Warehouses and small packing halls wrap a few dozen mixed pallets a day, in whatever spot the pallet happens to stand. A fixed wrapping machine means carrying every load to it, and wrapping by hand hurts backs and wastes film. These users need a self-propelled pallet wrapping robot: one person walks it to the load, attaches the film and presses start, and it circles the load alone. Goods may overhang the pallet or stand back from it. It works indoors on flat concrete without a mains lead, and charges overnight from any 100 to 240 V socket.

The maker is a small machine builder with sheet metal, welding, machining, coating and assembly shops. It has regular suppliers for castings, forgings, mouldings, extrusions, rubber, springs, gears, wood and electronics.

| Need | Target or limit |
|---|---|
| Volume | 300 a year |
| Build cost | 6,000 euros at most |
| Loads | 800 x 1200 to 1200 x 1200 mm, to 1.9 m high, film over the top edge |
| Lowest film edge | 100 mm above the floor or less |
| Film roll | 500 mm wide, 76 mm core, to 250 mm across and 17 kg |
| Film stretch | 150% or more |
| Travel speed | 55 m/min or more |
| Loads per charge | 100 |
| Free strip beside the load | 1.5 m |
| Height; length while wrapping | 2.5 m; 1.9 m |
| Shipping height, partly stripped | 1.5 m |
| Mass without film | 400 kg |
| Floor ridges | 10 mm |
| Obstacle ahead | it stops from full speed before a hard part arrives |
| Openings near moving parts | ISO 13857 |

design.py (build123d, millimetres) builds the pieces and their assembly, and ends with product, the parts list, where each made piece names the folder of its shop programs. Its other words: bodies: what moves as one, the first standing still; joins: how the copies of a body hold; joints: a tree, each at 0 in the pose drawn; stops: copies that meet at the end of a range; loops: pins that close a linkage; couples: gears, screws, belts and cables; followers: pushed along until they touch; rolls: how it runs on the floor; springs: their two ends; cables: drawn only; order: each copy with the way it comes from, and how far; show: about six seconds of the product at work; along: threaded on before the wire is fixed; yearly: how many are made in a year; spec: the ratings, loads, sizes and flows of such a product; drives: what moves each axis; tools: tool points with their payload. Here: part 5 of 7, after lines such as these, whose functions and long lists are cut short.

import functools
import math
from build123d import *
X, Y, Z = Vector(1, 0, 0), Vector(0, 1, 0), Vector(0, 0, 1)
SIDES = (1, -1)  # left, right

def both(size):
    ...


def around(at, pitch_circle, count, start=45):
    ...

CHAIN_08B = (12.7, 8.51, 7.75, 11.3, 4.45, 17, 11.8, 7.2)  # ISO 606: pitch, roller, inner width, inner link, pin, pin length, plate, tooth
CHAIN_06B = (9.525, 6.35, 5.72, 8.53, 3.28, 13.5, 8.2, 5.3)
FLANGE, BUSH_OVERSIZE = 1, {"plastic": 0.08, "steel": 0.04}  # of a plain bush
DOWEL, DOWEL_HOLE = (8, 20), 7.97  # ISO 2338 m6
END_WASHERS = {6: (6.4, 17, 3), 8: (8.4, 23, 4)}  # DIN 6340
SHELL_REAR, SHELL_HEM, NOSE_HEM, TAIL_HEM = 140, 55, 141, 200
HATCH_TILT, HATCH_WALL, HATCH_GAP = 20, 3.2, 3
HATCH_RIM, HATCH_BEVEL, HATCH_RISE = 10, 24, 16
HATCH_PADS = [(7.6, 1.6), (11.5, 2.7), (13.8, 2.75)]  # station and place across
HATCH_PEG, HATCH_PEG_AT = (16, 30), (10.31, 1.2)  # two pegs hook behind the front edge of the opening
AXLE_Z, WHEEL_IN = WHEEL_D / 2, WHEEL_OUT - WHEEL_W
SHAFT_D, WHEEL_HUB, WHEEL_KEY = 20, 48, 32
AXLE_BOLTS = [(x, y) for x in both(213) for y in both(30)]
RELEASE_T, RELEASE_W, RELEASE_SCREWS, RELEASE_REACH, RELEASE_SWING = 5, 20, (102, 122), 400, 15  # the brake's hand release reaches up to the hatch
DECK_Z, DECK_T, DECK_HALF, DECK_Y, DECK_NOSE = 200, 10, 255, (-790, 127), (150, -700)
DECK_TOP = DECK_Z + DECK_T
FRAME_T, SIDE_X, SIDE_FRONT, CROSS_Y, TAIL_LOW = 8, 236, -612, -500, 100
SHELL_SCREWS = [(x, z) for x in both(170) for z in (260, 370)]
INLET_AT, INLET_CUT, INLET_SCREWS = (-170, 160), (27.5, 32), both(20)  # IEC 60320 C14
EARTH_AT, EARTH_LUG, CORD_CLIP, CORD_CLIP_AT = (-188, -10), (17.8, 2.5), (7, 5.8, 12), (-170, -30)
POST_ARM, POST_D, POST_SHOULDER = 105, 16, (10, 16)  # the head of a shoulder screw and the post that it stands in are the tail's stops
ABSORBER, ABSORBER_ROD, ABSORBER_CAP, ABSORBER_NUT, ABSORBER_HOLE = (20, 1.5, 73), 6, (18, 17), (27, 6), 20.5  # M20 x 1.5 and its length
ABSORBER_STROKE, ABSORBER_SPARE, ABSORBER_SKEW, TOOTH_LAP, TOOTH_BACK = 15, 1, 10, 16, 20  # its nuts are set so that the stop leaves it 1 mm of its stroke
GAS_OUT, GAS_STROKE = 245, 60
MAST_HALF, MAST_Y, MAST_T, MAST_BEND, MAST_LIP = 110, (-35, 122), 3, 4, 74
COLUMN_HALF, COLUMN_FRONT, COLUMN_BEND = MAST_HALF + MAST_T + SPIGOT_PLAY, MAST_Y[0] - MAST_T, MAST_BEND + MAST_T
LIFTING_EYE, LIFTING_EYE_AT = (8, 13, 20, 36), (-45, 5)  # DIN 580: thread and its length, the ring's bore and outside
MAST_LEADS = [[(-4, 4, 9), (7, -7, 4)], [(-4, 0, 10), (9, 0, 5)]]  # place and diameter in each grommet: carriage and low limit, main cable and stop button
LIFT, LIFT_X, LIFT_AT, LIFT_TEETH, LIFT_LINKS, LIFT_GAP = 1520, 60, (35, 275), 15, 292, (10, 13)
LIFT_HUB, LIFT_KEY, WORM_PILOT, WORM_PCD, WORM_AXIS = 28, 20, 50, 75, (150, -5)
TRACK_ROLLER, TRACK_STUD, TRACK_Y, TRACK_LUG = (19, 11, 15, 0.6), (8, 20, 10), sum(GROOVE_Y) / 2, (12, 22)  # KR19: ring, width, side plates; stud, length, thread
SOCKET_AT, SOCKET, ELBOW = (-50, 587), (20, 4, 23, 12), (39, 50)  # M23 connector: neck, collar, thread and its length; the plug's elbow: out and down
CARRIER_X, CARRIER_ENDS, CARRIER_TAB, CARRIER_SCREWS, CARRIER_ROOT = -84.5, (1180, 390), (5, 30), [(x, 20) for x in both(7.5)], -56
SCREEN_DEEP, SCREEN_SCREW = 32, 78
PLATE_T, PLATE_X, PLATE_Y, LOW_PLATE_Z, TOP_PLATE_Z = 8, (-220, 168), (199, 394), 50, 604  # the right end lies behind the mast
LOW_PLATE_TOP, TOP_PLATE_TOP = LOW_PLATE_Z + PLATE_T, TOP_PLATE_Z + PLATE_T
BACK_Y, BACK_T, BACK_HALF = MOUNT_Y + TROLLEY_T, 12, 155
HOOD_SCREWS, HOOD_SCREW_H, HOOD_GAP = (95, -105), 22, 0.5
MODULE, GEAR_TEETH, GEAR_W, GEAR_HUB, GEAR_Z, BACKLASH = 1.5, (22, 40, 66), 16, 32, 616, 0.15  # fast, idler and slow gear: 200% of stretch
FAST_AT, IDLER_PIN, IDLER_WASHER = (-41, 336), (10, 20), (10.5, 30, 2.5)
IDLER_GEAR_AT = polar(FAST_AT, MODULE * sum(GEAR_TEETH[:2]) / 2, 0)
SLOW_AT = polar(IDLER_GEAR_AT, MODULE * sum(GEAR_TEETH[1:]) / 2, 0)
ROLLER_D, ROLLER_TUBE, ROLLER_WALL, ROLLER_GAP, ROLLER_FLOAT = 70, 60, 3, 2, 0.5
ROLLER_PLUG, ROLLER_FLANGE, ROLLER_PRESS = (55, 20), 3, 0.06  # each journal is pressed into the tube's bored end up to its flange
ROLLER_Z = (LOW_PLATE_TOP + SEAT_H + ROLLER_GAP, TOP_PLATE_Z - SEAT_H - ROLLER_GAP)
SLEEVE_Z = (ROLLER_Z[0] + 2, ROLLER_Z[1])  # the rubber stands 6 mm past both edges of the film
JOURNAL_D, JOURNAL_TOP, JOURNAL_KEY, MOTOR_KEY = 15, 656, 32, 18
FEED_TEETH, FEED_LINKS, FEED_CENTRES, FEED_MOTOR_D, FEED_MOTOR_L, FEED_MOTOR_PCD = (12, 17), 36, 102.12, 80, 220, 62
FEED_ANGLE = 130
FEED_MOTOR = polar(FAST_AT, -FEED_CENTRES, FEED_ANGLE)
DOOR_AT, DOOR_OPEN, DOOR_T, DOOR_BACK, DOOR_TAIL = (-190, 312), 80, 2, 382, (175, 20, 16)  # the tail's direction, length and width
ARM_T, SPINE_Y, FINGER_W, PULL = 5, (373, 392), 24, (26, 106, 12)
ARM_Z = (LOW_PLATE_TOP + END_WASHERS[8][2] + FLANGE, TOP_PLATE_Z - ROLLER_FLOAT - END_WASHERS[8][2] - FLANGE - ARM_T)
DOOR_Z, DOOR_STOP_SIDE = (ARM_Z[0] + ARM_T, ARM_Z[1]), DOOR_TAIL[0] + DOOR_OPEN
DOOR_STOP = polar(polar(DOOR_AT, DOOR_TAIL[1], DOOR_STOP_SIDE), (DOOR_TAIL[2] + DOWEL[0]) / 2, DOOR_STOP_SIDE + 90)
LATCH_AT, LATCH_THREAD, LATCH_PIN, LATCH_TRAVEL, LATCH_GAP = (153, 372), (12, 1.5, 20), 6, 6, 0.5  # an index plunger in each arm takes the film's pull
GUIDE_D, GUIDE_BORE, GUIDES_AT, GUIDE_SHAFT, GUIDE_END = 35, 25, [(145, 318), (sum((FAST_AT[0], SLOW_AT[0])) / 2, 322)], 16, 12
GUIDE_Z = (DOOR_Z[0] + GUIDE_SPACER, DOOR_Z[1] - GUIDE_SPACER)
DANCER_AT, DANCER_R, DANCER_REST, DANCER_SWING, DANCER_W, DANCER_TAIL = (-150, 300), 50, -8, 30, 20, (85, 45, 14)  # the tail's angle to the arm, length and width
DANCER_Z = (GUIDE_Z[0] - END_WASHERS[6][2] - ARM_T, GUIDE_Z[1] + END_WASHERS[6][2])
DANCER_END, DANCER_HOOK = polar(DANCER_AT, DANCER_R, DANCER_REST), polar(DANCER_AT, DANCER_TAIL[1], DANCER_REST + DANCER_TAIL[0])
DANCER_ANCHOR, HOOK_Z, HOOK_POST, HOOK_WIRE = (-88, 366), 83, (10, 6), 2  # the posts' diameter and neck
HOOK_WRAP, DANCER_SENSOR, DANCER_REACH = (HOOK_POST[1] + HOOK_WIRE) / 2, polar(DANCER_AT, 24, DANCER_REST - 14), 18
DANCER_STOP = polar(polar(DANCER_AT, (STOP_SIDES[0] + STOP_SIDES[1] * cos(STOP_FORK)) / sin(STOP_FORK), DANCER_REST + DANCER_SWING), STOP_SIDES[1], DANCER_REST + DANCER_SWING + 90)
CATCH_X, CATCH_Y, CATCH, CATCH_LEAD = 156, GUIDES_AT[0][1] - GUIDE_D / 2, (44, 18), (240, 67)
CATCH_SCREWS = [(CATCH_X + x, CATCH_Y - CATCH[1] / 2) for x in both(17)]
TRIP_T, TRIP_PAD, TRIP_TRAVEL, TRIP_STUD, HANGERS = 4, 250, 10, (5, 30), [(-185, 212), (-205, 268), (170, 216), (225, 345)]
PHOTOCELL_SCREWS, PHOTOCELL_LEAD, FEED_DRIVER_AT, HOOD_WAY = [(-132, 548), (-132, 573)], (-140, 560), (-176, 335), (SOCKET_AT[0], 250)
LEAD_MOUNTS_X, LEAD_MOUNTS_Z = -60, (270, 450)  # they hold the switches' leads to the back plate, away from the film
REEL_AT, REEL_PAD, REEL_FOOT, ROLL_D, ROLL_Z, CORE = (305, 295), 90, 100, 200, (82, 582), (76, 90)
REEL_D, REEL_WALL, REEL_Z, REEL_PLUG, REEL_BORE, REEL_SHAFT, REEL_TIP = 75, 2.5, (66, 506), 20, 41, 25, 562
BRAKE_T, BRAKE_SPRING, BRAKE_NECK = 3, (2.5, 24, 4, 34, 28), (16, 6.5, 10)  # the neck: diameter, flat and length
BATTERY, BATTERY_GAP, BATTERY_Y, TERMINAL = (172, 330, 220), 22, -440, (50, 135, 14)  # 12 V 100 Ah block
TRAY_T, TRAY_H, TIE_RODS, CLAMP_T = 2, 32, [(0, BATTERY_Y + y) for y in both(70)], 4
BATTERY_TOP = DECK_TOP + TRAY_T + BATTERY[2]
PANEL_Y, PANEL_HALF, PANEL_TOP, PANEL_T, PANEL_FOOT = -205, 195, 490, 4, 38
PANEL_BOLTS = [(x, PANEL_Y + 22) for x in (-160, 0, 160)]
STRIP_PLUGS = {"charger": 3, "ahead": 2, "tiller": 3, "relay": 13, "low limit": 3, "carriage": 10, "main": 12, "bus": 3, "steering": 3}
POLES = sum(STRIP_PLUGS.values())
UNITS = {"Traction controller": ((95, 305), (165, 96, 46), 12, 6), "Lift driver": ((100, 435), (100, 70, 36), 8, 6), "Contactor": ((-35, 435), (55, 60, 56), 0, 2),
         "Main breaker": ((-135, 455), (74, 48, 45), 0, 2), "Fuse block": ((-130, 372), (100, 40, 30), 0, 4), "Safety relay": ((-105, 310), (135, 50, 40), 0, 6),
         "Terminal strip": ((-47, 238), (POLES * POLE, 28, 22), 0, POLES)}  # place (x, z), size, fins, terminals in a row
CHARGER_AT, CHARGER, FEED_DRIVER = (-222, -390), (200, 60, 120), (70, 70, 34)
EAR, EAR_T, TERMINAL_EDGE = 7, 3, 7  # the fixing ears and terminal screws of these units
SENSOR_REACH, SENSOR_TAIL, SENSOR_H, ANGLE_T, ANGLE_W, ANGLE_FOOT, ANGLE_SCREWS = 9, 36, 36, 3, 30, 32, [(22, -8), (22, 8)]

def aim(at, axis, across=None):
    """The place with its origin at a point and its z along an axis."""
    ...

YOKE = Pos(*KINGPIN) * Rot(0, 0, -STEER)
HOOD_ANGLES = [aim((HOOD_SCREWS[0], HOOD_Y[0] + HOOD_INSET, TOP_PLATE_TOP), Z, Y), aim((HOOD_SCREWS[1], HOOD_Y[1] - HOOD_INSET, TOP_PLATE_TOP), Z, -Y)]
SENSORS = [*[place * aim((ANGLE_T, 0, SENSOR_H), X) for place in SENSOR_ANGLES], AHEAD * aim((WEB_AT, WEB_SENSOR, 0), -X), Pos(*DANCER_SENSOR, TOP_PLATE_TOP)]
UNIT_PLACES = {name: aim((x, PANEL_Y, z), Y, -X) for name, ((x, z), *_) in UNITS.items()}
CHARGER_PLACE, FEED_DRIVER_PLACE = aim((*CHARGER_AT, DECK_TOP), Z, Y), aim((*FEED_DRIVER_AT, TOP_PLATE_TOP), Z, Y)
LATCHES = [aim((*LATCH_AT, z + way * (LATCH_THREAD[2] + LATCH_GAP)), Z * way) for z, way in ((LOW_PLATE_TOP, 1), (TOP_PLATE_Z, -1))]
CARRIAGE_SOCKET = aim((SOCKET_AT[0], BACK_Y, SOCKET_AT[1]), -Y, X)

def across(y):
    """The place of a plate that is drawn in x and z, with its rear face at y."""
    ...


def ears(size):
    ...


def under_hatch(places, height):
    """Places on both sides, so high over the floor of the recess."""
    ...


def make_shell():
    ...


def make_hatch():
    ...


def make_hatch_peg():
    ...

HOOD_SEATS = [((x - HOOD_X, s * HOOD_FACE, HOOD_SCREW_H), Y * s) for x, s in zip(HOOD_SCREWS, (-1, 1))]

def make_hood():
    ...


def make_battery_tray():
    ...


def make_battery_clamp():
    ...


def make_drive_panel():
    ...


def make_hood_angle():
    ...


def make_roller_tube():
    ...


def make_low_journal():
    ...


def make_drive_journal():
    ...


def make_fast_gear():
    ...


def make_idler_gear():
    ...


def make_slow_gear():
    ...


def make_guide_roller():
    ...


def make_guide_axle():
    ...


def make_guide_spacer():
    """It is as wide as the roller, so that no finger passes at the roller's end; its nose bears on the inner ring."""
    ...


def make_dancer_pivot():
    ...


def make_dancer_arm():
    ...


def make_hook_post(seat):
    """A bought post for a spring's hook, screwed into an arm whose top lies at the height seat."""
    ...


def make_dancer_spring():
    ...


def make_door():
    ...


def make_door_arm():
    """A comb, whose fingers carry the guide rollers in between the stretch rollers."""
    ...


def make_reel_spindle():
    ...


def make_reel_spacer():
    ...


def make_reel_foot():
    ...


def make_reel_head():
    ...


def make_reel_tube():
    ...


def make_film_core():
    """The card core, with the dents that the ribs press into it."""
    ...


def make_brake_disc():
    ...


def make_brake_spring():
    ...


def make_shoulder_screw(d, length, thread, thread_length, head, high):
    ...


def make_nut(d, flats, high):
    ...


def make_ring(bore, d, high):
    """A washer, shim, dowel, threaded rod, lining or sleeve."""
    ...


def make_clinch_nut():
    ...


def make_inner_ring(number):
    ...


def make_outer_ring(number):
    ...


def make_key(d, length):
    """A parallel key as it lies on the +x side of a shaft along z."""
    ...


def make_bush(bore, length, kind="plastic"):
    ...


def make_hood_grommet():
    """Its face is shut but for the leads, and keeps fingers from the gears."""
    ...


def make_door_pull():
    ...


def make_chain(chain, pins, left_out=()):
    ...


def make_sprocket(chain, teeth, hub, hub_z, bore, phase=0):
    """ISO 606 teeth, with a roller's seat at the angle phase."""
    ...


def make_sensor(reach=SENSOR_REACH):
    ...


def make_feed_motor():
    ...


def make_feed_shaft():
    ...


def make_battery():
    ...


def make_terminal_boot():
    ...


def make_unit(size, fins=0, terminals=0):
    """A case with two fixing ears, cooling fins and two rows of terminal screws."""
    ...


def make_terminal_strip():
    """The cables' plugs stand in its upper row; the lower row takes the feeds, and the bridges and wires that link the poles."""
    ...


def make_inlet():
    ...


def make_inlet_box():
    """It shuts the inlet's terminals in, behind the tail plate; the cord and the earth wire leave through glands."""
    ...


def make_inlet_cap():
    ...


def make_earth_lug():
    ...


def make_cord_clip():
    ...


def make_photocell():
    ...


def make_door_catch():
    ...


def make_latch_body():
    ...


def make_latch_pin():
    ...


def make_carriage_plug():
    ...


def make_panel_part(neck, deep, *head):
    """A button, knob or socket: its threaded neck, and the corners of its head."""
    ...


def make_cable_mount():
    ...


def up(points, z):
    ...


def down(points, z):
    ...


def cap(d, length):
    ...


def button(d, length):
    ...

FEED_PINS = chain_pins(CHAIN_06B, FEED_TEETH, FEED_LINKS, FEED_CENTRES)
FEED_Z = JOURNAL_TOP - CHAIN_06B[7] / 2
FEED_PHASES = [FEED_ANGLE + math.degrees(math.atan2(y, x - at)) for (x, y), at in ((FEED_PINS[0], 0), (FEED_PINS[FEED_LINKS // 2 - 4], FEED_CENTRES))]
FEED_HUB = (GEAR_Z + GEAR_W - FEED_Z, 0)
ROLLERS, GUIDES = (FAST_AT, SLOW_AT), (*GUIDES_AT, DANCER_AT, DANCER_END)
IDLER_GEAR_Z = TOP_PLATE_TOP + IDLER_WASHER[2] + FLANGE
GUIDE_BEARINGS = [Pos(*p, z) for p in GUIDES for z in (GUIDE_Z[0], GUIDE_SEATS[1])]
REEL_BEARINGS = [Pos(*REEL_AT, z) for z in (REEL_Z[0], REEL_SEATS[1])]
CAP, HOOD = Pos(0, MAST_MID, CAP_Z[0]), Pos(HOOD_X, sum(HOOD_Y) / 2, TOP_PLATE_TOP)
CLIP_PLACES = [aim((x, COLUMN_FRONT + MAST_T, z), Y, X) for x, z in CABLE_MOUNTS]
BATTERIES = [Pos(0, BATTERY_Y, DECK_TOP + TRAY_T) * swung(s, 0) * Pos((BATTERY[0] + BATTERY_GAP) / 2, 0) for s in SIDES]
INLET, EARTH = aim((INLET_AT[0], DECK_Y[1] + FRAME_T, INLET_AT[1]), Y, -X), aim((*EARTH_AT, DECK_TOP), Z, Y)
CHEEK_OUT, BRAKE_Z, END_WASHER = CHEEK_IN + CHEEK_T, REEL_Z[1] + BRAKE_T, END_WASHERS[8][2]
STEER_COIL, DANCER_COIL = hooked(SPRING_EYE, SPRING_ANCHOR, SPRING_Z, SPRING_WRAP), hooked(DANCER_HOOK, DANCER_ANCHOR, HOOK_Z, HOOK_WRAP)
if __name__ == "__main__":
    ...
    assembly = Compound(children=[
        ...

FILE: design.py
        *[p * make_roller_tube() for p in up(ROLLERS, ROLLER_Z[0] + ROLLER_FLANGE)],  # Roller tube
        *[p * make_low_journal() for p in down(ROLLERS, ROLLER_Z[0])],  # Low journal
        *[p * make_drive_journal() for p in up(ROLLERS, ROLLER_Z[1])],  # Drive journal
        *[p * make_ring(ROLLER_TUBE + 0.1, ROLLER_D, SLEEVE_Z[1] - SLEEVE_Z[0]) for p in up(ROLLERS, SLEEVE_Z[0])],  # Roller sleeve
        *[p * make_key(JOURNAL_D, JOURNAL_KEY) for p in up(ROLLERS, (GEAR_Z + JOURNAL_TOP - 1) / 2)],  # Gear key
        Pos(*FAST_AT, GEAR_Z) * make_fast_gear(),  # Fast gear-1
        Pos(*SLOW_AT, GEAR_Z) * make_slow_gear(),  # Slow gear-1
        Pos(*IDLER_GEAR_AT, IDLER_GEAR_Z) * Rot(0, 0, 180 / GEAR_TEETH[1]) * make_idler_gear(),  # Idler gear-1
        aim((*IDLER_GEAR_AT, IDLER_GEAR_Z), -Z) * make_bush(IDLER_PIN[0], GEAR_W + FLANGE, "steel"),  # Gear bush-1
        Pos(*IDLER_GEAR_AT, TOP_PLATE_TOP) * make_ring(*IDLER_WASHER),  # Gear washer-1
        Pos(*IDLER_GEAR_AT, TOP_PLATE_TOP) * make_shoulder_screw(*IDLER_PIN, 8, 13, 16, 7),  # Gear pin-1
        Pos(*FEED_MOTOR, TOP_PLATE_Z) * make_feed_motor(),  # Stretch motor-1
        Pos(*FEED_MOTOR, TOP_PLATE_Z) * make_feed_shaft(),  # Stretch shaft-1
        *[p * button(5, 16) for p in up(around(FEED_MOTOR, FEED_MOTOR_PCD, 4), TOP_PLATE_TOP)],  # Motor screw
        Pos(*FEED_MOTOR, (GEAR_Z + GEAR_W + JOURNAL_TOP - 1) / 2) * make_key(JOURNAL_D, MOTOR_KEY),  # Motor key-1
        Pos(*FEED_MOTOR, FEED_Z) * make_sprocket(CHAIN_06B, FEED_TEETH[0], 26, FEED_HUB, JOURNAL_D, FEED_PHASES[0]),  # Motor sprocket-1
        Pos(*FAST_AT, FEED_Z) * make_sprocket(CHAIN_06B, FEED_TEETH[1], 28, FEED_HUB, JOURNAL_D, FEED_PHASES[1]),  # Roller sprocket-1
        Pos(*FEED_MOTOR, FEED_Z) * Rot(0, 0, FEED_ANGLE) * make_chain(CHAIN_06B, FEED_PINS),  # Stretch chain-1
        *[p * make_ring(*END_WASHERS[6]) for p in up([*ROLLERS, FEED_MOTOR], JOURNAL_TOP)],  # End washer
        *[p * button(6, 16) for p in up([*ROLLERS, FEED_MOTOR], JOURNAL_TOP + END_WASHERS[6][2])],  # End screw
        *[Pos(*p) * make_guide_axle() for p in GUIDES],  # Guide axle
        *[Pos(*p) * make_guide_roller() for p in GUIDES],  # Guide roller
        *[p * make_outer_ring(6001) for p in GUIDE_BEARINGS],  # Guide outer ring
        *[p * make_inner_ring(6001) for p in GUIDE_BEARINGS],  # Guide inner ring
        *[p * make_guide_spacer() for p in up(GUIDES_AT, DOOR_Z[0]) + down(GUIDES_AT, DOOR_Z[1])],  # Guide spacer
        *[p * button(6, 25) for p in down(GUIDES_AT, ARM_Z[0]) + up(GUIDES_AT, ARM_Z[1] + ARM_T)],  # Guide screw
        *[Pos(*DANCER_AT, z) * Rot(0, 0, DANCER_REST) * make_dancer_arm() for z in DANCER_Z],  # Dancer arm
        *[p * make_dancer_pivot() for p in down([DANCER_AT], DANCER_Z[0]) + up([DANCER_AT], DANCER_Z[1] + ARM_T)],  # Dancer pivot
        *[p * button(6, 25) for p in down([DANCER_AT], ARM_Z[0] - ROLLER_FLOAT) + up([DANCER_AT], ARM_Z[1] + ARM_T + ROLLER_FLOAT)],  # Dancer pivot screw
        *[p * make_bush(GUIDE_END, ARM_T + FLANGE) for p in up([DANCER_AT], DOOR_Z[0]) + down([DANCER_AT], DOOR_Z[1])],  # Dancer bush
        *[p * make_ring(*END_WASHERS[6]) for at in (DANCER_END, DANCER_AT) for p in down([at], GUIDE_Z[0]) + up([at], GUIDE_Z[1])],  # Dancer washer
        *[p * button(6, 20) for p in down([DANCER_END], DANCER_Z[0]) + up([DANCER_END], DANCER_Z[1] + ARM_T)],  # Dancer screw
        Pos(*DANCER_HOOK, HOOK_Z) * make_hook_post(DANCER_Z[0] + ARM_T),  # Tail post-1
        Pos(*DANCER_ANCHOR, HOOK_Z) * make_hook_post(DOOR_Z[0]),  # Door post-1
        DANCER_COIL * make_dancer_spring(),  # Dancer spring-1
        SENSORS[4] * make_sensor(DANCER_REACH),  # Dancer sensor-1
        Pos() * make_door(),  # Door-1
        *[Pos(0, 0, z) * make_door_arm() for z in ARM_Z],  # Door arm
        aim((GUIDES_AT[1][0], DOOR_BACK, sum(DOOR_Z) / 2), Y, -X) * make_door_pull(),  # Door pull-1
        *[p * make_ring(0, *DOWEL) for p in up([DOOR_AT, DOOR_STOP], LOW_PLATE_Z) + down([DOOR_AT], TOP_PLATE_TOP) + up([DANCER_STOP], ARM_Z[0])],  # Dowel
        *[p * make_bush(DOWEL[0], ARM_T + FLANGE) for p in down([DOOR_AT], ARM_Z[0]) + up([DOOR_AT], ARM_Z[1] + ARM_T)],  # Door bush
        *[Pos(*DOOR_AT, z) * make_ring(*END_WASHERS[8]) for z in (LOW_PLATE_TOP, ARM_Z[1] + ARM_T + FLANGE)],  # Door washer
        *[p * make_latch_body() for p in LATCHES],  # Latch body
        *[p * make_latch_pin() for p in LATCHES],  # Latch pin
        *[p * make_nut(LATCH_THREAD[0], 18, 6) for p in up([LATCH_AT], DOOR_Z[0]) + down([LATCH_AT], DOOR_Z[1])],  # Latch nut
        Pos(0, 0, LOW_PLATE_TOP) * make_door_catch(),  # Door magnet-1
        *[p * cap(4, 25) for p in up(CATCH_SCREWS, LOW_PLATE_TOP + CATCH[1])],  # Magnet screw
        across(BACK_Y) * make_photocell(),  # Photocell-1
        *[aim((x, BACK_Y - 18, z), -Y) * cap(4, 25) for x, z in PHOTOCELL_SCREWS],  # Photocell screw
        FEED_DRIVER_PLACE * make_unit(FEED_DRIVER, 5, 5),  # Stretch driver-1
        *[FEED_DRIVER_PLACE * p * cap(4, 10) for p in up(ears(FEED_DRIVER), EAR_T)],  # Driver screw
        Pos(*HOOD_WAY, TOP_PLATE_Z) * make_hood_grommet(),  # Hood grommet-1
        *[aim((LEAD_MOUNTS_X, BACK_Y + BACK_T, z), Y, X) * make_cable_mount() for z in LEAD_MOUNTS_Z],  # Lead mount
        CARRIAGE_SOCKET * make_panel_part(SOCKET[0], BACK_T + 8, (13, 0), (13, SOCKET[1]), (SOCKET[2] / 2, SOCKET[1]), (SOCKET[2] / 2, SOCKET[1] + SOCKET[3], -0.5)),  # Carriage socket-1
        CARRIAGE_SOCKET * Pos(0, 0, -BACK_T - 6) * make_nut(SOCKET[0], 26, 6),  # Socket nut-1
        CARRIAGE_SOCKET * make_carriage_plug(),  # Carriage plug-1
        *[p * make_hood_angle() for p in HOOD_ANGLES],  # Hood angle
        HOOD * make_hood(),  # Hood-1
        *[p * aim((ANGLE_T, 0, HOOD_SCREW_H), X) * make_clinch_nut() for p in HOOD_ANGLES],  # Hood nut
        *[HOOD * aim(*seat) * button(5, 10) for seat in HOOD_SEATS],  # Hood screw

        Pos(*REEL_AT) * make_reel_spindle(),  # Reel spindle-1
        Pos(*REEL_AT) * make_reel_spacer(),  # Reel spacer-1
        aim((*REEL_AT, LOW_PLATE_Z), -Z) * make_ring(*END_WASHERS[8]),  # Reel washer-1
        aim((*REEL_AT, LOW_PLATE_Z - END_WASHER), -Z) * button(8, 20),  # Reel bolt-1
        *[p * make_inner_ring(6204) for p in REEL_BEARINGS],  # Reel inner ring
        *[p * make_outer_ring(6204) for p in REEL_BEARINGS],  # Reel outer ring
        Pos(*REEL_AT) * make_reel_foot(),  # Reel foot-1
        Pos(*REEL_AT) * make_reel_tube(),  # Reel tube-1
        Pos(*REEL_AT) * make_reel_head(),  # Reel head-1
        Pos(*REEL_AT, REEL_Z[1]) * make_ring(48, 66, BRAKE_T),  # Brake lining-1
        Pos(*REEL_AT, BRAKE_Z) * make_brake_disc(),  # Brake disc-1
        Pos(*REEL_AT, BRAKE_Z + BRAKE_T) * make_brake_spring(),  # Brake spring-1
        Pos(*REEL_AT, BRAKE_Z + BRAKE_T + BRAKE_SPRING[4]) * make_ring(13, 24, 2.5),  # Brake washer-1
        Pos(*REEL_AT, BRAKE_Z + BRAKE_T + BRAKE_SPRING[4] + 2.5) * make_nut(12, 18, 14.4),  # Brake nut-1
        Pos(*REEL_AT) * make_film_core(),  # Film core-1
        Pos(*REEL_AT, ROLL_Z[0]) * make_ring(CORE[1], ROLL_D, ROLL_Z[1] - ROLL_Z[0]),  # Film-1

        Pos(0, BATTERY_Y, DECK_TOP) * make_battery_tray(),  # Battery tray-1
        *[p * make_battery() for p in BATTERIES],  # Battery
        *[p * Pos(TERMINAL[0], y, BATTERY[2]) * make_terminal_boot() for p in BATTERIES for y in both(TERMINAL[1])],  # Terminal boot
        *[p * make_ring(0, 8, -250) for p in up(TIE_RODS, DECK_Z + 251)],  # Battery rod
        *[p * make_nut(8, 13, 6.8) for p in up(TIE_RODS, DECK_TOP + TRAY_T)],  # Tray nut
        Pos(0, BATTERY_Y, BATTERY_TOP) * make_battery_clamp(),  # Battery clamp-1
        *[p * make_nut(8, 13, 9.2) for p in up(TIE_RODS, BATTERY_TOP + CLAMP_T)],  # Clamp nut
        Pos() * make_drive_panel(),  # Drive panel-1
        *[p * cap(6, 12) for p in up(PANEL_BOLTS, DECK_TOP + PANEL_T)],  # Panel bolt
        UNIT_PLACES["Traction controller"] * make_unit(*UNITS["Traction controller"][1:]),  # Traction controller-1
        UNIT_PLACES["Lift driver"] * make_unit(*UNITS["Lift driver"][1:]),  # Lift driver-1
        UNIT_PLACES["Contactor"] * make_unit(*UNITS["Contactor"][1:]),  # Contactor-1
        UNIT_PLACES["Main breaker"] * make_unit(*UNITS["Main breaker"][1:]),  # Main breaker-1
        UNIT_PLACES["Fuse block"] * make_unit(*UNITS["Fuse block"][1:]),  # Fuse block-1
        UNIT_PLACES["Safety relay"] * make_unit(*UNITS["Safety relay"][1:]),  # Safety relay-1
        UNIT_PLACES["Terminal strip"] * make_terminal_strip(),  # Terminal strip-1
        *[UNIT_PLACES[name] * p * cap(4, 8) for name, (_, size, *_) in UNITS.items() for p in up(ears(size), EAR_T)],  # Unit screw
        CHARGER_PLACE * make_unit(CHARGER, 14),  # Charger-1
        *[CHARGER_PLACE * p * cap(4, 10) for p in up(ears(CHARGER), EAR_T)],  # Charger screw
        INLET * make_inlet(),  # Mains inlet-1
        INLET * make_inlet_box(),  # Inlet box-1
        INLET * make_inlet_cap(),  # Inlet cap-1
        *[INLET * Pos(x, 0, 3) * button(3, 20) for x in INLET_SCREWS],  # Inlet screw
        EARTH * make_ring(5.3, 10, 0.6),  # Earth washer-1
        EARTH * Pos(0, 0, 0.6) * make_earth_lug(),  # Earth lug-1
        EARTH * Pos(0, 0, 1.4) * button(5, 10),  # Earth screw-1
        Pos(*CORD_CLIP_AT, DECK_TOP) * make_cord_clip(),  # Cord clip-1
        Pos(*CORD_CLIP_AT, DECK_TOP) * Pos(CORD_CLIP[2], 0, 1.8) * button(5, 10),  # Cord clip screw-1

        Pos() * make_shell(),  # Shell-1
        *[aim((x, SHELL_REAR, z), Y) * make_ring(6.4, 18, 1.6) for x, z in SHELL_SCREWS],  # Shell washer
        *[aim((x, SHELL_REAR + 1.6, z), Y) * button(6, 16) for x, z in SHELL_SCREWS],  # Shell screw
        Rot(HATCH_TILT, 0, 0) * make_hatch(),  # Hatch-1
        *[p * make_ring(0, 10, -HATCH_GAP) for p in under_hatch(HATCH_PADS, HATCH_GAP)],  # Hatch pad
        *[p * make_hatch_peg() for p in under_hatch([HATCH_PEG_AT], HATCH_GAP + HATCH_RISE - 0.1)],  # Hatch peg
    ])

# ======== The product
S235, S355, SHEET, C45, CASE = "mild steel S235", "structural steel S355", "steel DC01", "steel C45", "case-hardening steel 16MnCr5"
FREE, ALU, SPRING = "free-cutting steel 11SMnPb30", "aluminium 6061-T6", "spring steel"
BLACK, GREY, BLUE, NAVY, ZINC = "#1c1c1e paint", "#3c4860 paint", "#1c48d8 paint", "#14297c paint", "zinc steel"

# name: copies, material, finish
MADE = {
    "Deck": (1, S355, BLACK), "Side member": (2, S235, BLACK), "Cross member": (1, S235, BLACK), "Tail plate": (1, S235, BLACK), "Sill": (2, S235, BLACK),
    "Rod lug": (2, S235, BLACK), "Bumper post": (2, S355, BLACK), "Release lever": (1, S235, "#c02020 paint"), "Steering stop": (2, S355, BLACK), "Anchor post": (1, S355, BLACK), "Skirt": (1, S235, BLACK),
    "Right skirt": (1, S235, BLACK), "Switch post": (1, S235, BLACK),
    "Battery tray": (1, SHEET, ZINC), "Battery clamp": (1, S235, ZINC), "Drive panel": (1, S235, ZINC), "Sensor angle": (3, S235, ZINC), "Hood angle": (2, S235, ZINC),
    "Bumper band": (1, SPRING, BLACK), "Bumper facing": (1, "rubber EPDM", "black rubber"), "Bumper bracket": (2, S235, ZINC), "Bumper rod": (2, "stainless steel 304", "stainless steel"),
    "Bumper tail": (2, S235, ZINC), "Bumper boss": (2, S355, ZINC), "Front spacer": (2, S235, "blackened steel"), "Feeler spacer": (1, S235, "blackened steel"),
    "Bumper spring": (2, SPRING, "steel"), "Steering spring": (1, SPRING, "steel"), "Kingpin housing": (1, S355, "blackened steel"), "Kingpin": (1, S355, GREY),
    "Kingpin spacer": (1, S235, "blackened steel"), "Steering lever": (1, S355, ZINC), "Lever post": (1, S355, ZINC), "Yoke plate": (1, S235, GREY), "Yoke cheek": (2, S355, GREY),
    "Sensor web": (1, S235, GREY), "Tilt stop": (1, S355, GREY), "Stub axle": (2, S355, GREY),
    "Tiller tube": (1, S355, GREY), "Tiller lever": (2, S355, GREY), "Tiller boss": (1, S355, GREY), "Tiller sleeve": (1, S355, "blackened steel"), "Eye spacer": (2, "acetal (POM)", "black plastic"),
    "Grip": (2, S235, BLACK),  # the grips are dipped in black PVC after the tiller is coated
    "Pod top": (1, "ABS", "#3c4860 plastic"), "Pod bottom": (1, "ABS", "#3c4860 plastic"),
    "Feeler blade": (1, S355, GREY), "Feeler neck": (1, S355, GREY), "Feeler strut": (1, S355, GREY), "Head plate": (2, S235, GREY), "Head band": (1, S235, GREY),
    "Spindle sleeve": (1, S355, GREY), "Feeler spindle": (1, C45, "chrome"),
    "Mast foot": (1, S235, GREY), "Mast neck": (1, S235, GREY), "Mast": (1, S235, GREY), "Mast base": (1, S235, GREY), "Mast head": (1, S235, GREY), "Hinge lug": (4, S235, GREY), "Clip pin": (3, C45, "blackened steel"),
    "Fold stop": (2, S235, GREY), "Fold pin": (2, S355, GREY), "Cap lug": (4, S235, GREY),
    "Fish plate": (2, S235, GREY), "Low rail": (2, "aluminium 6063-T6", "aluminium"), "High rail": (2, "aluminium 6063-T6", "aluminium"), "Mast cover": (1, "aluminium 6063-T6", GREY),
    "Mast cap": (1, "ABS", "black plastic"), "Idler cheek": (2, S235, ZINC), "Idler bridge": (1, S235, ZINC), "Idler spacer": (2, FREE, "blackened steel"),
    "Trolley plate": (1, S235, NAVY), "Trolley arm": (2, S235, NAVY), "Mount plate": (1, S235, NAVY), "Chain anchor": (1, S355, NAVY), "Slider": (4, "acetal (POM)", "white plastic"),
    "Roller lug": (4, S235, NAVY), "Cable duct": (1, SHEET, NAVY), "Carrier angle": (1, S235, NAVY), "Side plate": (1, ALU, NAVY), "Exit plate": (1, ALU, NAVY), "Trip plate": (1, S235, NAVY),
    "Box wrap": (1, SHEET, BLUE), "Box side": (1, SHEET, BLUE), "Box back": (1, S235, BLUE), "Fascia": (1, SHEET, "#23283a paint"), "Box tie": (4, ALU, "aluminium"),
    "Control board": (1, "FR4", "green"),

    "Low plate": (1, S235, NAVY), "Top plate": (1, S235, NAVY), "Back plate": (1, ALU, NAVY), "Bearing seat": (4, ALU, "aluminium"), "Roller tube": (2, S355, "steel"),
    "Low journal": (2, S355, "steel"), "Drive journal": (2, S355, "steel"), "Fast gear": (1, CASE, "blackened steel"), "Slow gear": (1, CASE, "blackened steel"),
    "Idler gear": (1, CASE, "blackened steel"), "Door arm": (2, S355, NAVY),
    "Guide roller": (4, ALU, "aluminium"), "Guide axle": (4, FREE, "blackened steel"), "Guide spacer": (4, FREE, "blackened steel"), "Dancer pivot": (2, FREE, "blackened steel"),
    "Dancer arm": (2, S235, ZINC), "Dancer spring": (1, SPRING, "steel"), "Door": (1, SHEET, NAVY), "Hood": (1, "ABS", "black plastic"),
    "Reel spindle": (1, C45, "blackened steel"), "Reel spacer": (1, FREE, "blackened steel"), "Reel foot": (1, ALU, "#14297c paint"), "Reel head": (1, ALU, "aluminium"),
    "Reel tube": (1, ALU, "aluminium"), "Brake disc": (1, S235, ZINC), "Brake spring": (1, SPRING, "steel"),
    "Shell": (1, "HDPE", "#1230d0 plastic"), "Hatch": (1, "ABS", "black plastic"), "Hatch peg": (2, "ABS", "black plastic"), "Absorber lug": (1, S235, BLACK),
}


def thread(d, pitch, start, end, male=False):
    return {"male": male, "d": d, "pitch": pitch, "from": list(start), "to": list(end)}


def tapped(d, pitch, points, axis, depth):
    return [thread(d, pitch, p, Vector(p) + axis * depth) for p in points]


def unit(name, material, finish, grams=None, threads=None, **more):
    return {"bought": name, "material": material, "finish": finish, **({"grams": grams} if grams else {}), **({"threads": threads} if threads else {}), **more}


def shoulder_screw(d, length, m, pitch, relief, end):
    return unit(f"shoulder screw {d} x {length}, M{m}, ISO 7379, 12.9", "steel", ZINC, None, [thread(m, pitch, (0, 0, -relief), (0, 0, -end), True)])


def locked(name, d, length, pitch):
    """A screw that turns with its shaft."""
    return unit(f"{name} M{d}x{length}, 8.8, with locking patch DIN 267-28", "steel", ZINC, None, neck(d, pitch, length))


def weld_stud(d, length, pitch):
    return unit(f"weld stud M{d} x {length}, ISO 13918 PT, steel 4.8, copper plated", "steel", "copper", None, [thread(d, pitch, (0, 0, 2), (0, 0, length), True)])


def neck(d, pitch, deep):
    return [thread(d, pitch, (0, 0, 0), (0, 0, -deep), True)]


def panel_nut(d, pitch, high, material, finish):
    return unit(f"panel nut M{d} x {pitch}", material, finish, None, tapped(d, pitch, [(0, 0, 0)], Z, high))


def sensor(name, reach=4, deep=SENSOR_REACH):
    return unit(f"{name} M12 x 1, range {reach} mm, 24 V, with lock nut", "brass", "nickel", 25, neck(12, 1, deep))


TRANSAXLE = "transaxle with differential, gear motor 24 V 700 W, 3000 rpm, 36:1, Hall encoder and spring-applied brake 6 N m with latching hand release"
LIFT_DRIVE = "worm gear motor 24 V 200 W, 1600 rpm, 60:1, self-locking, with Hall encoder and spring-applied brake 2 N m"
FEED_DRIVE = "planetary gear motor 24 V 250 W, 3000 rpm, 5:1"
DRIVE_WHEEL, FRONT_WHEEL = "drive wheel 250 x 50, rubber on aluminium, bore 20 with keyway, 400 kg", "wheel 180 x 50, rubber on aluminium, for two bearings 6204, 300 kg"
FEELER_WHEEL, GAS_SPRING = "pneumatic wheel 300 x 76 on a steel rim, for two bearings 6204", f"gas spring with eyes 8/18, stroke {GAS_STROKE}, length {GAS_OUT}, 450 N"
LIMIT_SWITCH, TOUCH_PANEL = "limit switch with plunger, 10 mm travel, 2 NC, positive opening, 24 V 3 A", "touch panel 7 inch, 24 V 5 W, RS-485, with two screw clamps"
STOP_BUTTON, KNOB = "emergency stop 22 mm, mushroom 40, twist release, 2 NC, 24 V 3 A", "panel potentiometer 22 mm, 10k linear, with knob"
PUSH_BUTTON, USB, ROLL = "panel push button 19 mm, momentary, 24 V 2 A", "USB panel socket 19 mm with cap", "stretch film roll 500 x 200 on a 76 core"
IDLER_UNIT, LOCKED_BOLT = "idler sprocket 08B-1, 15 teeth, hardened, with its ball bearing 15 x 32 x 9", locked("hexagon bolt ISO 4017", 8, 20, 1.25)
BIG_WASHER, GROMMET = unit("large washer ISO7093 M8, 24 x 2", "steel", ZINC), "rubber grommet for a 40 mm hole, {} mm panel"
INDEX_PLUNGER, TIE_MOUNT = "index plunger M12x1.5, pin 6, travel 6, with rest position", unit("self-adhesive cable mount 28 x 28 with tie", "PA6", "black plastic")
TRACK_UNIT = "stud type track roller KR19, 19 x 11, needle bearing, sealed, stud M8"
SHOCK_ABSORBER = f"shock absorber M20 x 1.5, stroke {ABSORBER_STROKE}, 59 J, self-compensating, with cap"
BIG_WASHER_6 = unit("large washer ISO7093 M6, 18 x 1.6", "steel", ZINC)
THICK_WASHER = {m: unit(f"thick washer DIN 6340 M{m}, {d} x {t}, hardened", "steel", ZINC) for m, (_, d, t) in END_WASHERS.items()}

# name: copies, what is bought
BOUGHT = {
    "Skirt screw": (6, "ISO7380 M6x10"), "Deck grommet": (2, unit(GROMMET.format(DECK_T), "rubber EPDM", "black rubber")),
    "Transaxle case": (1, unit(TRANSAXLE, "aluminium", "aluminium", 11500, tapped(10, 1.5, [(*p, DECK_Z - AXLE_Z) for p in AXLE_BOLTS], -Z, 24))),
    "Traction motor": (1, unit(TRANSAXLE, "steel", BLACK, 6500)), "Parking brake": (1, unit(TRANSAXLE, "steel", ZINC, 1000)),
    "Brake release": (1, unit(TRANSAXLE, "steel", ZINC, None, tapped(5, 0.8, [(0, r, RELEASE_T) for r in RELEASE_SCREWS], -Z, RELEASE_T))), "Release screw": (2, "ISO4762 M5x10"),
    "Release switch": (1, unit(LIMIT_SWITCH, "PA6", "black plastic", 90)), "Release plunger": (1, unit(LIMIT_SWITCH, "steel", "steel")), "Release switch screw": (2, "ISO4762 M4x40"),
    "Half shaft": (2, unit(TRANSAXLE, "steel", "steel", None, tapped(8, 1.25, [(0, 0, WHEEL_IN + WHEEL_HUB - 1)], -Z, 22))),
    "Axle bolt": (4, "ISO4762 M10x30"), "Wheel key": (2, unit("key 6 x 6 x 32, round ends, DIN 6885", "steel", "steel")),
    "Drive rim": (2, unit(DRIVE_WHEEL, "aluminium", "aluminium")), "Drive tyre": (2, unit(DRIVE_WHEEL, "rubber", "black rubber")),
    "Wheel washer": (2, THICK_WASHER[8]), "Wheel bolt": (2, LOCKED_BOLT),
    "Bumper screw": (4, {"bought": "ISO7380 M6x16", "finish": "blackened steel"}), "Bumper washer": (4, "ISO7089 M6"), "Bumper nut": (4, "ISO7040 M6"), "Stop screw": (2, shoulder_screw(*POST_SHOULDER, 8, 1.25, 0, 13)),
    "Rod bush": (4, unit("flanged plain bush 16 x 18 x 12, flange 24, plastic", "acetal (POM)", "grey plastic")), "Rod washer": (2, BIG_WASHER), "Rod bolt": (2, LOCKED_BOLT),
    "Bumper switch": (2, unit(LIMIT_SWITCH, "PA6", "black plastic", 90)), "Switch plunger": (2, unit(LIMIT_SWITCH, "steel", "steel")), "Switch screw": (4, "ISO4762 M4x40"),
    "Housing screw": (4, "ISO4762 M8x20"), "Kingpin outer ring": (2, "BEARING 6205"), "Kingpin inner ring": (2, "BEARING 6205"),
    "Kingpin shim": (1, unit("support washer DIN 988 S 25 x 35 x 2", "steel", "steel")), "Kingpin nut": (1, unit("self-locking nut DIN 985 M20 x 1.5", "steel", ZINC, None, tapped(20, 1.5, [(0, 0, 0)], Z, 20))),
    "Absorber body": (1, unit(SHOCK_ABSORBER, "steel", "nickel", 125, [thread(*ABSORBER[:2], (0, 0, 0), (0, 0, ABSORBER[2]), True)])),
    "Absorber plunger": (1, unit(SHOCK_ABSORBER, "steel", "blackened steel", 25)), "Absorber nut": (2, panel_nut(*ABSORBER[:2], ABSORBER_NUT[1], "steel", ZINC)),
    "Front inner ring": (4, "BEARING 6204"), "Front outer ring": (4, "BEARING 6204"),
    "Front rim": (2, unit(FRONT_WHEEL, "aluminium", "aluminium")), "Front tyre": (2, unit(FRONT_WHEEL, "rubber", "black rubber")),
    "Front circlip": (2, unit("shaft circlip DIN 471 20 x 1.2, groove 19 x 1.3", SPRING, "blackened steel")), "Angle screw": (10, "ISO7380 M5x10"),
    "Corner sensor": (1, sensor("analogue inductive sensor", 6)), "Tiller sensor": (1, sensor("inductive proximity switch")),
    "Tiller bush": (2, unit("flanged composite bush 12 x 14 x 12, flange 20", "steel", "tin")), "Grip plug": (2, unit("ribbed end plug for round tube 28 x 1.5", "LDPE", "black plastic")),
    "Pivot screw": (1, shoulder_screw(12, 50, 10, 1.5, 0, 16)), "Pivot nut": (1, "ISO7040 M10"),
    "Gas spring tube": (1, unit(GAS_SPRING, S235, BLACK, 98)), "Gas spring rod": (1, unit(GAS_SPRING, "steel", "chrome", 68)),
    "Rear eye screw": (1, shoulder_screw(8, 50, 6, 1, 0, 11)), "Front eye screw": (1, shoulder_screw(8, 25, 6, 1, 0, 11)), "Eye nut": (2, "ISO7040 M6"),
    "Tiller washer": (2, BIG_WASHER), "Tiller bolt": (1, {"bought": "ISO7380 M8x45", "finish": ZINC}), "Tiller nut": (1, "ISO7040 M8"), "Pod screw": (3, "TAPPING 3.5x13"),
    "Travel button": (2, unit("panel push button 19 mm, momentary, two separate NO contacts, 24 V 2 A", "stainless steel", "stainless steel", 18, neck(19, 1, 12))), "Travel button nut": (2, panel_nut(19, 1, 3, "brass", "nickel")),
    "Blade screw": (4, "ISO4762 M8x25"), "Clamp screw": (1, {"bought": "ISO4026 M10x16", "finish": "blackened steel"}), "Feeler inner ring": (2, "BEARING 6204"), "Feeler outer ring": (2, "BEARING 6204"),
    "Feeler rim": (1, unit(FEELER_WHEEL, "steel", "#d01818 paint", 1100)), "Feeler tyre": (1, unit(FEELER_WHEEL, "rubber", "black rubber", 1300)),
    "Feeler circlip": (1, unit("shaft circlip DIN 471 20 x 1.2, groove 19 x 1.3", SPRING, "blackened steel")),
    "Mast bolt": (4, "ISO4762 M10x20"), "Pin circlip": (6, unit("shaft circlip DIN 471 15 x 1, groove 14.3 x 1.1", SPRING, "blackened steel")), "Fish screw": (4, "ISO7380 M6x16"),
    "Lifting eye": (1, unit("eye bolt DIN580 M8, 140 kg, steel C15E, zinc-plated", "steel", ZINC, 47, neck(8, 1.25, LIFTING_EYE[1]))),
    "Low rail screw": (6, "ISO7380 M5x10"), "High rail screw": (10, "ISO7380 M5x10"),
    "Buffer": (2, unit("rubber buffer 20 x 20 with stud M6 x 9", "rubber NR", "black rubber", None, neck(6, 1, 9))),
    "Limit sensor": (2, sensor("inductive proximity switch")), "Mast grommet": (1, unit(GROMMET.format(MAST_T), "rubber EPDM", "black rubber")),
    **{name: (1, unit(f"split snap-in cable entry for a 40 mm hole, {MAST_T} mm panel, hinged, for cables of {leads[0][2]} and {leads[1][2]} mm", "PA6", "black plastic"))
       for name, leads in zip(("Carriage grommet", "Main grommet"), MAST_LEADS)},
    "Energy chain": (1, unit("energy chain 24 x 20, inside 16 x 14, radius 38, 50 links of 20, snap-open crossbars, with its fixed end bracket and two brass inserts M3", "PA6", "black plastic", 260,
                             tapped(3, 0.5, [(x, COLUMN_FRONT + MAST_T, CARRIER_ENDS[0] + z) for x, z in CARRIER_SCREWS], Y, CARRIER_TAB[0] + MAST_T))),
    "Carrier end": (1, unit("moving end bracket 24 x 20 with strain relief", "PA6", "black plastic")), "Carrier screw": (4, "ISO7380 M3x8"),
    "Cable mount": (len(CLIP_PLACES), TIE_MOUNT), "Lead mount": (len(LEAD_MOUNTS_Z), TIE_MOUNT), "Cover screw": (4, "ISO7380 M5x10"),
    "Cap screw": (4, {"bought": "ISO7380 M5x10", "finish": ZINC}),
    "Beacon": (1, unit("LED beacon 62 mm with buzzer, red, 24 V 3 W, stud M20 x 1.5", "PC", "#d81414 plastic", 90, neck(20, 1.5, 16))),
    "Beacon nut": (1, panel_nut(20, 1.5, 6, "PA6", "black plastic")),
    "Lift gearbox": (1, unit(LIFT_DRIVE, "aluminium", "aluminium", 2600, tapped(6, 1, [(*p, MAST_HALF - LIFT_X) for p in around((0, 0), WORM_PCD, 4)], Z, 12))),
    "Lift motor": (1, unit(LIFT_DRIVE, "steel", BLACK, 3900)), "Lift shaft": (1, unit(LIFT_DRIVE, "steel", "steel", None, tapped(8, 1.25, [(0, 0, 1 - CHAIN_08B[7] / 2)], Z, 22))),
    "Gearbox screw": (4, "ISO4762 M6x12"), "Lift key": (1, unit("key 6 x 6 x 20, round ends, DIN 6885", "steel", "steel")),
    "Lift sprocket": (1, unit("sprocket 08B-1, 15 teeth, bore 20 with keyway, hardened", "steel", "blackened steel")), "Lift washer": (1, THICK_WASHER[8]), "Lift bolt": (1, LOCKED_BOLT),
    "Lift chain": (1, unit("roller chain 08B-1, simplex, 289 pitches, with two connecting links", "steel", "grey steel", 2550)),
    "Idler sprocket": (1, unit(IDLER_UNIT, "steel", "blackened steel")), "Idler outer ring": (1, unit(IDLER_UNIT, "steel", "steel")), "Idler inner ring": (1, unit(IDLER_UNIT, "steel", "steel")),
    "Tension screw": (2, "ISO4017 M8x40"), "Jack screw": (1, "ISO4017 M8x30"),
    "Track roller stud": (4, unit(TRACK_UNIT, "steel", "steel", None, [thread(8, 1.25, (0, 0, TRACK_STUD[2] - TRACK_STUD[1]), (0, 0, -TRACK_STUD[1]), True)])),
    "Track roller": (4, unit(TRACK_UNIT, "steel", "steel")), "Track roller nut": (4, "ISO4032 M8"),
    "Slider washer": (8, BIG_WASHER_6), "Slider screw": (8, "ISO4762 M6x30"), "Box screw": (4, "ISO7380 M6x10"), "Standoff": (8, "STANDOFF M3x12"), "Board screw": (8, "ISO7380 M3x8"),
    "Fascia stud": (4, weld_stud(5, 10, 0.8)), "Tie screw": (4, "ISO7380 M5x10"),
    "Screen case": (1, unit(TOUCH_PANEL, "ABS", "#2c3a78 plastic", 520, tapped(4, 0.7, [(0, y, -SCREEN_DEEP) for y in both(SCREEN_SCREW)], Z, 9))),
    "Screen screw": (2, "ISO4762 M4x10"), "Screen glass": (1, unit(TOUCH_PANEL, "glass", "#6f7fd0 plastic")), "Screen clamp": (2, unit(TOUCH_PANEL, "PA6", "black plastic")),
    "Stop disc": (1, unit("legend plate 60 mm for an emergency stop", "ABS", "#f0b818 plastic")), "Stop collar": (1, unit(STOP_BUTTON, "PA6", "#f0b818 plastic")),
    "Stop head": (1, unit(STOP_BUTTON, "PA6", "#e02424 plastic")), "Stop contacts": (1, unit(STOP_BUTTON, "PA6", "black plastic", 40)),
    "Knob": (2, unit(KNOB, "PA6", "black plastic", None, neck(22, 1.5, 12))), "Knob cap": (2, unit(KNOB, "aluminium", "chrome")), "Knob nut": (2, panel_nut(22, 1.5, 5, "PA6", "black plastic")),
    "Cycle button": (3, unit(PUSH_BUTTON, "stainless steel", "stainless steel", 18, neck(19, 1, 12))), "Cycle button nut": (3, panel_nut(19, 1, 3, "brass", "nickel")),
    "USB socket": (1, unit(USB, "PA6", "black plastic", None, neck(19, 1, 12))), "USB nut": (1, panel_nut(19, 1, 3, "brass", "nickel")),
    "Low plate screw": (3, "ISO7380 M6x20"), "Top plate screw": (3, "ISO7380 M6x20"), "Carriage bolt": (4, "ISO4017 M8x20"), "Side plate screw": (8, "ISO7380 M5x16"),
    "Trip stud": (4, weld_stud(*TRIP_STUD, 0.8)), "Trip nut": (4, "ISO7040 M5"), "Trip switch": (2, unit(LIMIT_SWITCH, "PA6", "black plastic", 90)),
    "Trip plunger": (2, unit(LIMIT_SWITCH, "steel", "steel")), "Trip switch screw": (4, "ISO4762 M4x40"),
    "Low seat screw": (6, "ISO7380 M5x16"), "Top seat screw": (6, "ISO7380 M5x16"), "Roller outer ring": (4, "BEARING 6003"), "Roller inner ring": (4, "BEARING 6003"),
    "Roller sleeve": (2, unit("polyurethane roller sleeve 70 x 60 x 512, 65 Shore A", "TPU", "#e08020 plastic")),
    "Gear key": (2, unit("key 5 x 5 x 32, round ends, DIN 6885", "steel", "steel")), "Motor key": (1, unit("key 5 x 5 x 18, round ends, DIN 6885", "steel", "steel")),
    "Stretch motor": (1, unit(FEED_DRIVE, "steel", BLACK, 4200, tapped(5, 0.8, [(*p, 0) for p in around((0, 0), FEED_MOTOR_PCD, 4)], -Z, 11))),
    "Stretch shaft": (1, unit(FEED_DRIVE, "steel", "steel", None, tapped(6, 1, [(0, 0, JOURNAL_TOP - 1 - TOP_PLATE_Z)], -Z, 16))), "Motor screw": (4, "ISO7380 M5x16"),
    "Motor sprocket": (1, unit("sprocket 06B-1, 12 teeth, bore 15 with keyway, hardened", "steel", "blackened steel")),
    "Roller sprocket": (1, unit("sprocket 06B-1, 17 teeth, bore 15 with keyway, hardened", "steel", "blackened steel")),
    "Stretch chain": (1, unit("roller chain 06B-1, simplex, 36 pitches", "steel", "grey steel", 140)), "End washer": (3, THICK_WASHER[6]), "End screw": (3, locked("button head screw ISO 7380", 6, 16, 1)),
    "Gear bush": (1, unit("flanged composite bush 10 x 12 x 17, flange 18", "steel", "tin")), "Gear washer": (1, unit("large washer ISO7093 M10, 30 x 2.5", "steel", ZINC)),
    "Gear pin": (1, shoulder_screw(*IDLER_PIN, 8, 1.25, 0, 13)),
    "Guide outer ring": (8, "BEARING 6001"), "Guide inner ring": (8, "BEARING 6001"), "Guide screw": (4, "ISO7380 M6x25"), "Dancer screw": (2, "ISO7380 M6x20"),
    "Dancer pivot screw": (2, locked("button head screw ISO 7380", 6, 25, 1)),
    "Dancer bush": (2, unit("flanged plain bush 12 x 14 x 6, flange 20, plastic", "acetal (POM)", "grey plastic")), "Dancer washer": (4, THICK_WASHER[6]),
    **{name: (1, unit(f"grooved post for a tension spring, 10 mm, groove {HOOK_Z - seat:.0f} above its stud M5 x 5", "steel", ZINC, None, [thread(5, 0.8, (0, 0, seat - HOOK_Z), (0, 0, seat - HOOK_Z - ARM_T), True)]))
       for name, seat in (("Tail post", DANCER_Z[0] + ARM_T), ("Door post", DOOR_Z[0]))},
    "Dancer sensor": (1, sensor("analogue inductive sensor", 6, DANCER_REACH)),
    "Latch body": (2, unit(INDEX_PLUNGER, "steel", ZINC, 16, neck(*LATCH_THREAD))), "Latch pin": (2, unit(INDEX_PLUNGER, "steel", "blackened steel", 16)), "Latch nut": (2, "ISO4035 M12x1.5"),
    "Door bush": (2, unit("flanged plain bush 8 x 10 x 6, flange 16, plastic", "acetal (POM)", "grey plastic")),
    "Dowel": (4, "ISO2338 8x20"), "Door washer": (2, THICK_WASHER[8]), "Door magnet": (1, unit("magnetic catch 44 x 18, 40 N, with two-channel safety switch 24 V", "PA6", "black plastic", 30)),
    "Door pull": (1, unit("snap-in recessed pull for a 106 x 26 cut-out, 2 mm panel", "PA6", "black plastic")),
    "Magnet screw": (2, "ISO4762 M4x25"), "Photocell": (1, unit("diffuse photoelectric sensor 24 V, range 2 m", "ABS", "black plastic")), "Photocell screw": (2, "ISO4762 M4x25"),
    "Stretch driver": (1, unit("DC motor driver 24 V 20 A with sensor terminals", "aluminium", "aluminium", 280)), "Driver screw": (2, "ISO4762 M4x10"),
    "Hood grommet": (1, unit(GROMMET.format(PLATE_T) + ", closed, pierced for six cables", "rubber EPDM", "black rubber")), "Socket nut": (1, panel_nut(20, 1.5, 6, "brass", "nickel")),
    "Carriage socket": (1, unit("circular connector M23, keyed panel socket with neck M20 x 1.5, 2 contacts of 28 A and 8 of 7 A", "brass", "nickel", 55,
                                neck(SOCKET[0], 1.5, BACK_T + 8) + [thread(SOCKET[2], 1, (0, 0, SOCKET[1]), (0, 0, SOCKET[1] + SOCKET[3]), True)])),
    "Carriage plug": (1, unit("circular cable plug M23, keyed, angled, with coupling ring and gland, 2 contacts of 28 A and 8 of 7 A", "brass", "nickel", 130,
                              [thread(SOCKET[2], 1, (0, 0, SOCKET[1] + 2), (0, 0, SOCKET[1] + SOCKET[3]))])),
    "Hood nut": (2, "CLINCH M5"), "Hood screw": (2, "ISO7380 M5x10"),
    "Reel washer": (1, THICK_WASHER[8]), "Reel bolt": (1, locked("button head screw ISO 7380", 8, 20, 1.25)), "Reel inner ring": (2, "BEARING 6204"), "Reel outer ring": (2, "BEARING 6204"),
    "Brake lining": (1, unit("friction lining ring 66 x 48 x 3", "phenolic laminate", "brown plastic")), "Brake washer": (1, "ISO7089 M12"), "Brake nut": (1, "ISO7040 M12"),
    "Film core": (1, unit(ROLL, "card", "#b9a58c paint", 650, prop=True)), "Film": (1, unit(ROLL, "LDPE", "#ecebe4 plastic", 11500, prop=True)),
    "Battery": (2, unit("gel battery 12 V 100 Ah with M8 terminals", "ABS", "#5a5e66 plastic", 31000)), "Battery rod": (2, "ROD M8x250"), "Tray nut": (2, "ISO4032 M8"),
    "Clamp nut": (2, "ISO7040 M8"), "Terminal boot": (4, unit("boot for a battery terminal 20 mm", "rubber EPDM", "black rubber")), "Panel bolt": (3, "ISO4762 M6x12"),
    "Traction controller": (1, unit("traction motor controller 24 V, 30 A for an hour, 75 A peak, with brake output", "aluminium", "aluminium", 900)),
    "Lift driver": (1, unit("DC motor driver 24 V 20 A, reversing, with encoder input and brake output", "aluminium", "aluminium", 300)),
    "Contactor": (1, unit("contactor 100 A, coil 24 V 7 W, with mirror contact", "PA6", "black plastic", 450)),
    "Main breaker": (1, unit("circuit breaker 100 A, 48 V DC, switched by hand", "PA6", "#c02020 plastic", 140)),
    "Fuse block": (1, unit("fuse block with two feed studs for 16 mm2, one fuse of 5 A and three of 20 A", "PA6", "black plastic", 120)),
    "Safety relay": (1, unit("programmable safety relay 24 V 3 W, six two-channel inputs with test pulses, monitored reset, eight force-guided contacts 6 A", "PA6", "#d8b020 plastic", 350)),
    "Terminal strip": (1, unit(f"plug-in terminal strip, {POLES} poles, 4 mm2, 32 A, with {len(STRIP_PLUGS)} coded plugs", "PA6", "grey plastic", 320)), "Unit screw": (2 * len(UNITS), "ISO4762 M4x8"),
    "Charger": (1, unit("battery charger 100 to 240 V, 24 V 15 A, with drive inhibit", "aluminium", "aluminium", 2200)), "Charger screw": (2, "ISO4762 M4x10"),
    "Mains inlet": (1, unit("IEC 60320 C14 inlet, screwed, 250 V 10 A, with fuse T 6.3 A", "PA6", "black plastic")), "Inlet screw": (2, "ISO7380 M3x20"),
    "Inlet box": (1, unit("rear housing for a fused inlet, IP54, with two cable glands and two brass inserts M3", "PC", "grey plastic", 60, tapped(3, 0.5, [(x, 0, -FRAME_T) for x in INLET_SCREWS], -Z, 12))),
    "Inlet cap": (1, unit("sealing cap for a C14 inlet", "TPE", "black rubber")), "Earth washer": (1, unit("toothed lock washer DIN 6797 M5", SPRING, ZINC)),
    "Earth lug": (1, unit("crimp ring terminal M5, 1.5-2.5 mm2", "copper", "tin")), "Earth screw": (1, "ISO7380 M5x10"),
    "Cord clip": (1, unit("one-screw cord clamp for 7 mm cord, M5", "PA6", "black plastic")), "Cord clip screw": (1, "ISO7380 M5x10"),
    "Shell washer": (4, BIG_WASHER_6), "Shell screw": (4, "ISO7380 M6x16"), "Hatch pad": (6, "FOOT 10x3"),
}

PIECES = {name: {"folder": name.lower().replace(" ", "_"), "material": material, "finish": finish} for name, (_, material, finish) in MADE.items()}
PIECES["Deck"]["threads"] = tapped(8, 1.25, [(*p, 0) for p in TIE_RODS], Z, DECK_T)
PIECES |= {name: entry if isinstance(entry, dict) else {"bought": entry} for name, (_, entry) in BOUGHT.items()}


def every(*names):
    """All copies of the pieces named; a name that ends in numbers stands for those copies."""
    found = []
    for name in names:
        piece, _, numbers = name.partition("-")
        found += [f"{piece}-{k}" for k in (numbers.split(",") if numbers else range(1, (MADE | BOUGHT)[piece][0] + 1))]
    return found


def joined(kind, *pairs):
    """Each copy of the first piece with its own copy of the second, or with the one that it shares."""
    return [[a, b[k * len(b) // len(every(first))], kind] for first, second in pairs for b in [every(second)] for k, a in enumerate(every(first))]


def point(place, *at):
    return [round(v, 3) for v in (place * Pos(*at)).position]


def way(place, axis):
    return [round(v, 6) for v in (place * Pos(axis)).position - place.position]


def hinge(name, on, at, axis, span=None, **more):
    return {"name": name, "type": "hinge", "on": on, "moves": name, "at": list(at), "axis": list(axis), **({"range": list(span)} if span else {}), **more}


def slide(name, on, at, axis, span, **more):
    return hinge(name, on, at, axis, span, **more) | {"type": "slide"}


def put(source, travel, *names):
    return {"put": [copy for name in names for copy in ([name] if name[0] == "@" else every(name))], "from": [round(v, 6) for v in source], "travel": travel}


def threaded_in(path, *names):
    """A step for pieces that come round a corner."""
    return {"put": put(Z, 0, *names)["put"], "path": [[round(v, 3) for v in move] for move in path]}


def first(*names):
    return {"put": every(*names)}


def group(name, *parts):
    return {"group": name, "steps": [step for part in parts for step in (part if isinstance(part, list) else [part])]}


def pair(axis, travel, *names):
    """The first copies of these pieces one after another from one side, then the second ones from the other."""
    return [put(axis * s, travel, f"{name}-{k + 1}") for k, s in enumerate(SIDES) for name in names]


def bearing(source, travel, name, k):
    return put(source, travel, f"{name} outer ring-{k}", f"{name} inner ring-{k}")


LEFT, FORE = Vector(way(YOKE, X)), Vector(way(YOKE, -Y))
